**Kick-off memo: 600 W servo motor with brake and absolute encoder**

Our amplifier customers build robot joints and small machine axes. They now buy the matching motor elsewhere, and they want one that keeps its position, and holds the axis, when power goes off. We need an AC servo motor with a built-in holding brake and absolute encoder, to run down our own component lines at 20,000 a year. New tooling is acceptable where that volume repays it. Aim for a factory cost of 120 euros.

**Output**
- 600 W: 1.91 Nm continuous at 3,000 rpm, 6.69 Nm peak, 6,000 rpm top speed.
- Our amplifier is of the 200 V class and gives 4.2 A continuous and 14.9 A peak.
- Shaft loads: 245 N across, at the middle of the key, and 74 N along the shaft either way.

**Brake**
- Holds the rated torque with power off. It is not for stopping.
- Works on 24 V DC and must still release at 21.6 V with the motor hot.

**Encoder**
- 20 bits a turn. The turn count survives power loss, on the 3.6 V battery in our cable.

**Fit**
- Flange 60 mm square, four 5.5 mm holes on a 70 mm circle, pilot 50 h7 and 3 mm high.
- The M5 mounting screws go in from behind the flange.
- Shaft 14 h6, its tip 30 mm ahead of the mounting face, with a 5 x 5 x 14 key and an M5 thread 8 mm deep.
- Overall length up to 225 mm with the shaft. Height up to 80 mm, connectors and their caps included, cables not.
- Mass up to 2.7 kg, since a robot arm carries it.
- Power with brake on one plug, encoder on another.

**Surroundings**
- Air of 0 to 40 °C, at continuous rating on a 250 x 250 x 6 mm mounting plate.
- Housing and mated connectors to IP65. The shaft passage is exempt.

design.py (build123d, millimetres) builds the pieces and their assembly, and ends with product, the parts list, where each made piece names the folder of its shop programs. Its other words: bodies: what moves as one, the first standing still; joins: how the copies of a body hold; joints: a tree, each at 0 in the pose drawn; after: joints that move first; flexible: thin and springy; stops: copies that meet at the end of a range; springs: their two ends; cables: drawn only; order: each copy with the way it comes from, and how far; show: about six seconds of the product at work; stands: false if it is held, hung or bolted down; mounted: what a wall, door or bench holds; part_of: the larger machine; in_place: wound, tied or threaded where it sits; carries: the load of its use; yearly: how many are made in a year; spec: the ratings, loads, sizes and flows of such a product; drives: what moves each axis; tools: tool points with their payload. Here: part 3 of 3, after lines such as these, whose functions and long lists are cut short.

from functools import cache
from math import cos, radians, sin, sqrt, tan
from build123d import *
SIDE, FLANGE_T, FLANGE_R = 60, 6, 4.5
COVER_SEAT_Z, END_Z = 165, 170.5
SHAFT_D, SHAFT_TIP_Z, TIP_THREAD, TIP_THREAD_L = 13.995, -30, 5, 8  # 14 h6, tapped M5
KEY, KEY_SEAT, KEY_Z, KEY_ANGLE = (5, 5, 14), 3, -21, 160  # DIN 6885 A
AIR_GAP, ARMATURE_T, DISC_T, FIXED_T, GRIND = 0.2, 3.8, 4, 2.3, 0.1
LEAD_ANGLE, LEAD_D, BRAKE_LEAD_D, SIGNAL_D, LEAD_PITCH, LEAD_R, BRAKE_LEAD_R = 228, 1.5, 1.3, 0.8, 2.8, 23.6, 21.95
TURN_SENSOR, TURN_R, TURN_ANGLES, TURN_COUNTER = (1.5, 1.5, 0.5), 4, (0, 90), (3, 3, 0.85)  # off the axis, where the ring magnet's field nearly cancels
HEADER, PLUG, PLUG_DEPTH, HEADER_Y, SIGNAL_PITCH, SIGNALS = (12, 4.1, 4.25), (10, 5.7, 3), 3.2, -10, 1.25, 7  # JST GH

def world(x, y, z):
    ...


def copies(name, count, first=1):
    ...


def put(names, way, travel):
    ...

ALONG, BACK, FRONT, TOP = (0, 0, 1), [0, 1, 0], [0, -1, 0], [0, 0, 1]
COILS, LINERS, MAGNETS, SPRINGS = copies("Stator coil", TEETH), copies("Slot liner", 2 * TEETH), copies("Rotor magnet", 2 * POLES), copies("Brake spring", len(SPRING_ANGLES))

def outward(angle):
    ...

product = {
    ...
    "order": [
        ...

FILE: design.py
        # The brake is built as a unit, and tried for gap, torque and release before it goes on
        {"group": "brake", "steps": [
            {"put": ["Brake yoke-1"]},
            put("Brake coil-1", BACK, 26),
            {"put": ["Brake resin-1"], "in_place": "poured"},
            put(SPRINGS, BACK, 15),
            put(copies("Brake spacer", 3), BACK, 3),
            put("Armature-1", BACK, 10),
            # The lining is moulded round its core, not pushed on
            {"group": "disc", "steps": [{"put": ["Disc core-1"]}, put("Disc lining-1", BACK, 5)]},
            put("@disc", BACK, 6),
            put("Fixed plate-1", BACK, 3),
            put(copies("Plate screw", 3), BACK, 20),
            put("Lead channel-1", outward(LEAD_ANGLE), 8),
        ]},
        {"group": "centre", "steps": [
            {"put": ["Centre bracket-1"]},
            put("O-ring-2", FRONT, 5),
            put("O-ring-3", BACK, 8),
            put("Dowel-1", BACK, 8),
            put("@brake", BACK, 8),
            put(copies("Yoke screw", 3), FRONT, 30),
        ]},
        put("@centre", BACK, 70),  # the phase leads stand straight, and pass through its empty window
        put(copies("Tie bolt", 4), BACK, 150),
        {"put": ["Front grommet-1"], "path": [[0, 11, 0], [10 * v for v in outward(LEAD_ANGLE)]]},
        put("Brake hub-1", BACK, 25),  # with the brake released, so that the disc finds it
        put(["Rear bearing outer ring-1", "Rear bearing inner ring-1"], BACK, 15),
        put("Brake frame-1", BACK, 50),
        {"group": "end", "steps": [{"put": ["Rear bracket-1"]}, put("O-ring-4", FRONT, 12), put("Dowel-2", FRONT, 8), put("Wave washer-1", FRONT, 12)]},
        put("@end", BACK, 15),
        put(copies("Clamp screw", 3), BACK, 62),
        put("Rear grommet-1", BACK, 12),
        put("Earth lug-1", BACK, 10),
        put("Earth washer-1", BACK, 10),
        put("Earth screw-1", BACK, 15),
        # At 20 C, with the rotor seated by the wave washer, the shaft's end is gauged from the encoder base's seat; a push of 300 N may move it 0.16 at most.
        # Hub, disc, and base with board and chip are gauged as a set, and the shim is the grade that leaves a read gap of 0.18 to 0.20
        put("Gap shim-1", BACK, 10),
        put("Encoder hub-1", BACK, 10),
        put("Hub screw-1", BACK, 12),
        put("Code disc-1", BACK, 5),  # the shaft turns under a camera, and the disc is nudged until its track runs true within 0.005; then its glue is cured
        put("Count magnet-1", BACK, 5),
        put("Encoder base-1", BACK, 10),
        put(copies("Base screw", 2), BACK, 16),
        {"group": "board", "steps": [{"put": ["Encoder board-1"]}, put("Read chip-1", FRONT, 3), put(copies("Turn sensor", len(TURN_ANGLES)), FRONT, 3), put("Turn counter-1", BACK, 3), put("Board header-1", BACK, 3)]},
        put("@board", BACK, 5),
        put(copies("Board screw", 2), BACK, 12),  # zero and error table are then taken against a master encoder, and stored on the board
        # Both plugs go in while the cover lies open beside the motor; the motor's leads have their crimped contacts snapped into the power plug first
        {"group": "cover", "steps": [
            {"put": ["Encoder cover-1"]},
            put("Cover gasket-1", FRONT, 4),
            put("Power gasket-1", TOP, 3),
            put(["Power socket-1", *copies("Power contact", 5), "Earth contact-1"], TOP, 10),
            put(copies("Socket screw", 2), TOP, 14),
            put("Signal gasket-1", BACK, 8),
            put(["Signal socket-1", *copies("Signal contact", SIGNALS)], BACK, 12),
            put(copies("Socket screw", 2, 3), BACK, 12),
            {"put": ["Power plug-1"], "path": [[0, 0, -4.5], [0, -15, 0]]},
        ]},
        put("Board plug-1", [0, 0, -1], 15),
        put("@cover", BACK, 12),
        put(copies("Cover screw", 4), BACK, 24),
        put("Shaft key-1", outward(KEY_ANGLE), 6),
        put("Connector cap-1", TOP, 10),
        put("Label strip-1", TOP, 3),
        put("Rating plate-1", outward(180), 3),
    ],
    "show": [
        {"move": {"brake": AIR_GAP}, "seconds": 0.4},
        {"move": {"shaft": 90, "disc float": AIR_GAP / 2}, "seconds": 0.8},
        {"move": {"shaft": 810}, "seconds": 2.2},
        {"move": {"shaft": 450}, "seconds": 1.2},
        {"move": {"shaft": 360, "disc float": 0}, "seconds": 0.8},
        {"move": {"brake": 0}, "seconds": 0.4},
    ],
    "part_of": "robot joint or machine axis",
    "stands": False,
    "mounted": ["Front flange-1"],
    "carries": [{"on": ["Shaft-1"], "newtons": 245}],
    "spec": {
        "size": [SIDE, END_Z - SHAFT_TIP_Z, None],
        "grams": 2400,
        "volts": 200,  # the housing is sealed to IP65, but the shaft has only a gap seal, so no IP number is claimed
        "watts": 600,
        "mates": [["Front flange-1", "PCD 70"], ["Shaft-1", "M5"]],
        "loads": [{"on": "Shaft-1", "newtons": 245, "way": [0, 0, -1], "at": world(0, 0, KEY_Z)}, {"on": "Shaft-1", "newtons": 74, "way": BACK, "at": world(0, 0, SHAFT_TIP_Z)}, {"joint": "shaft", "newton_metres": 6.69}],
    },
}
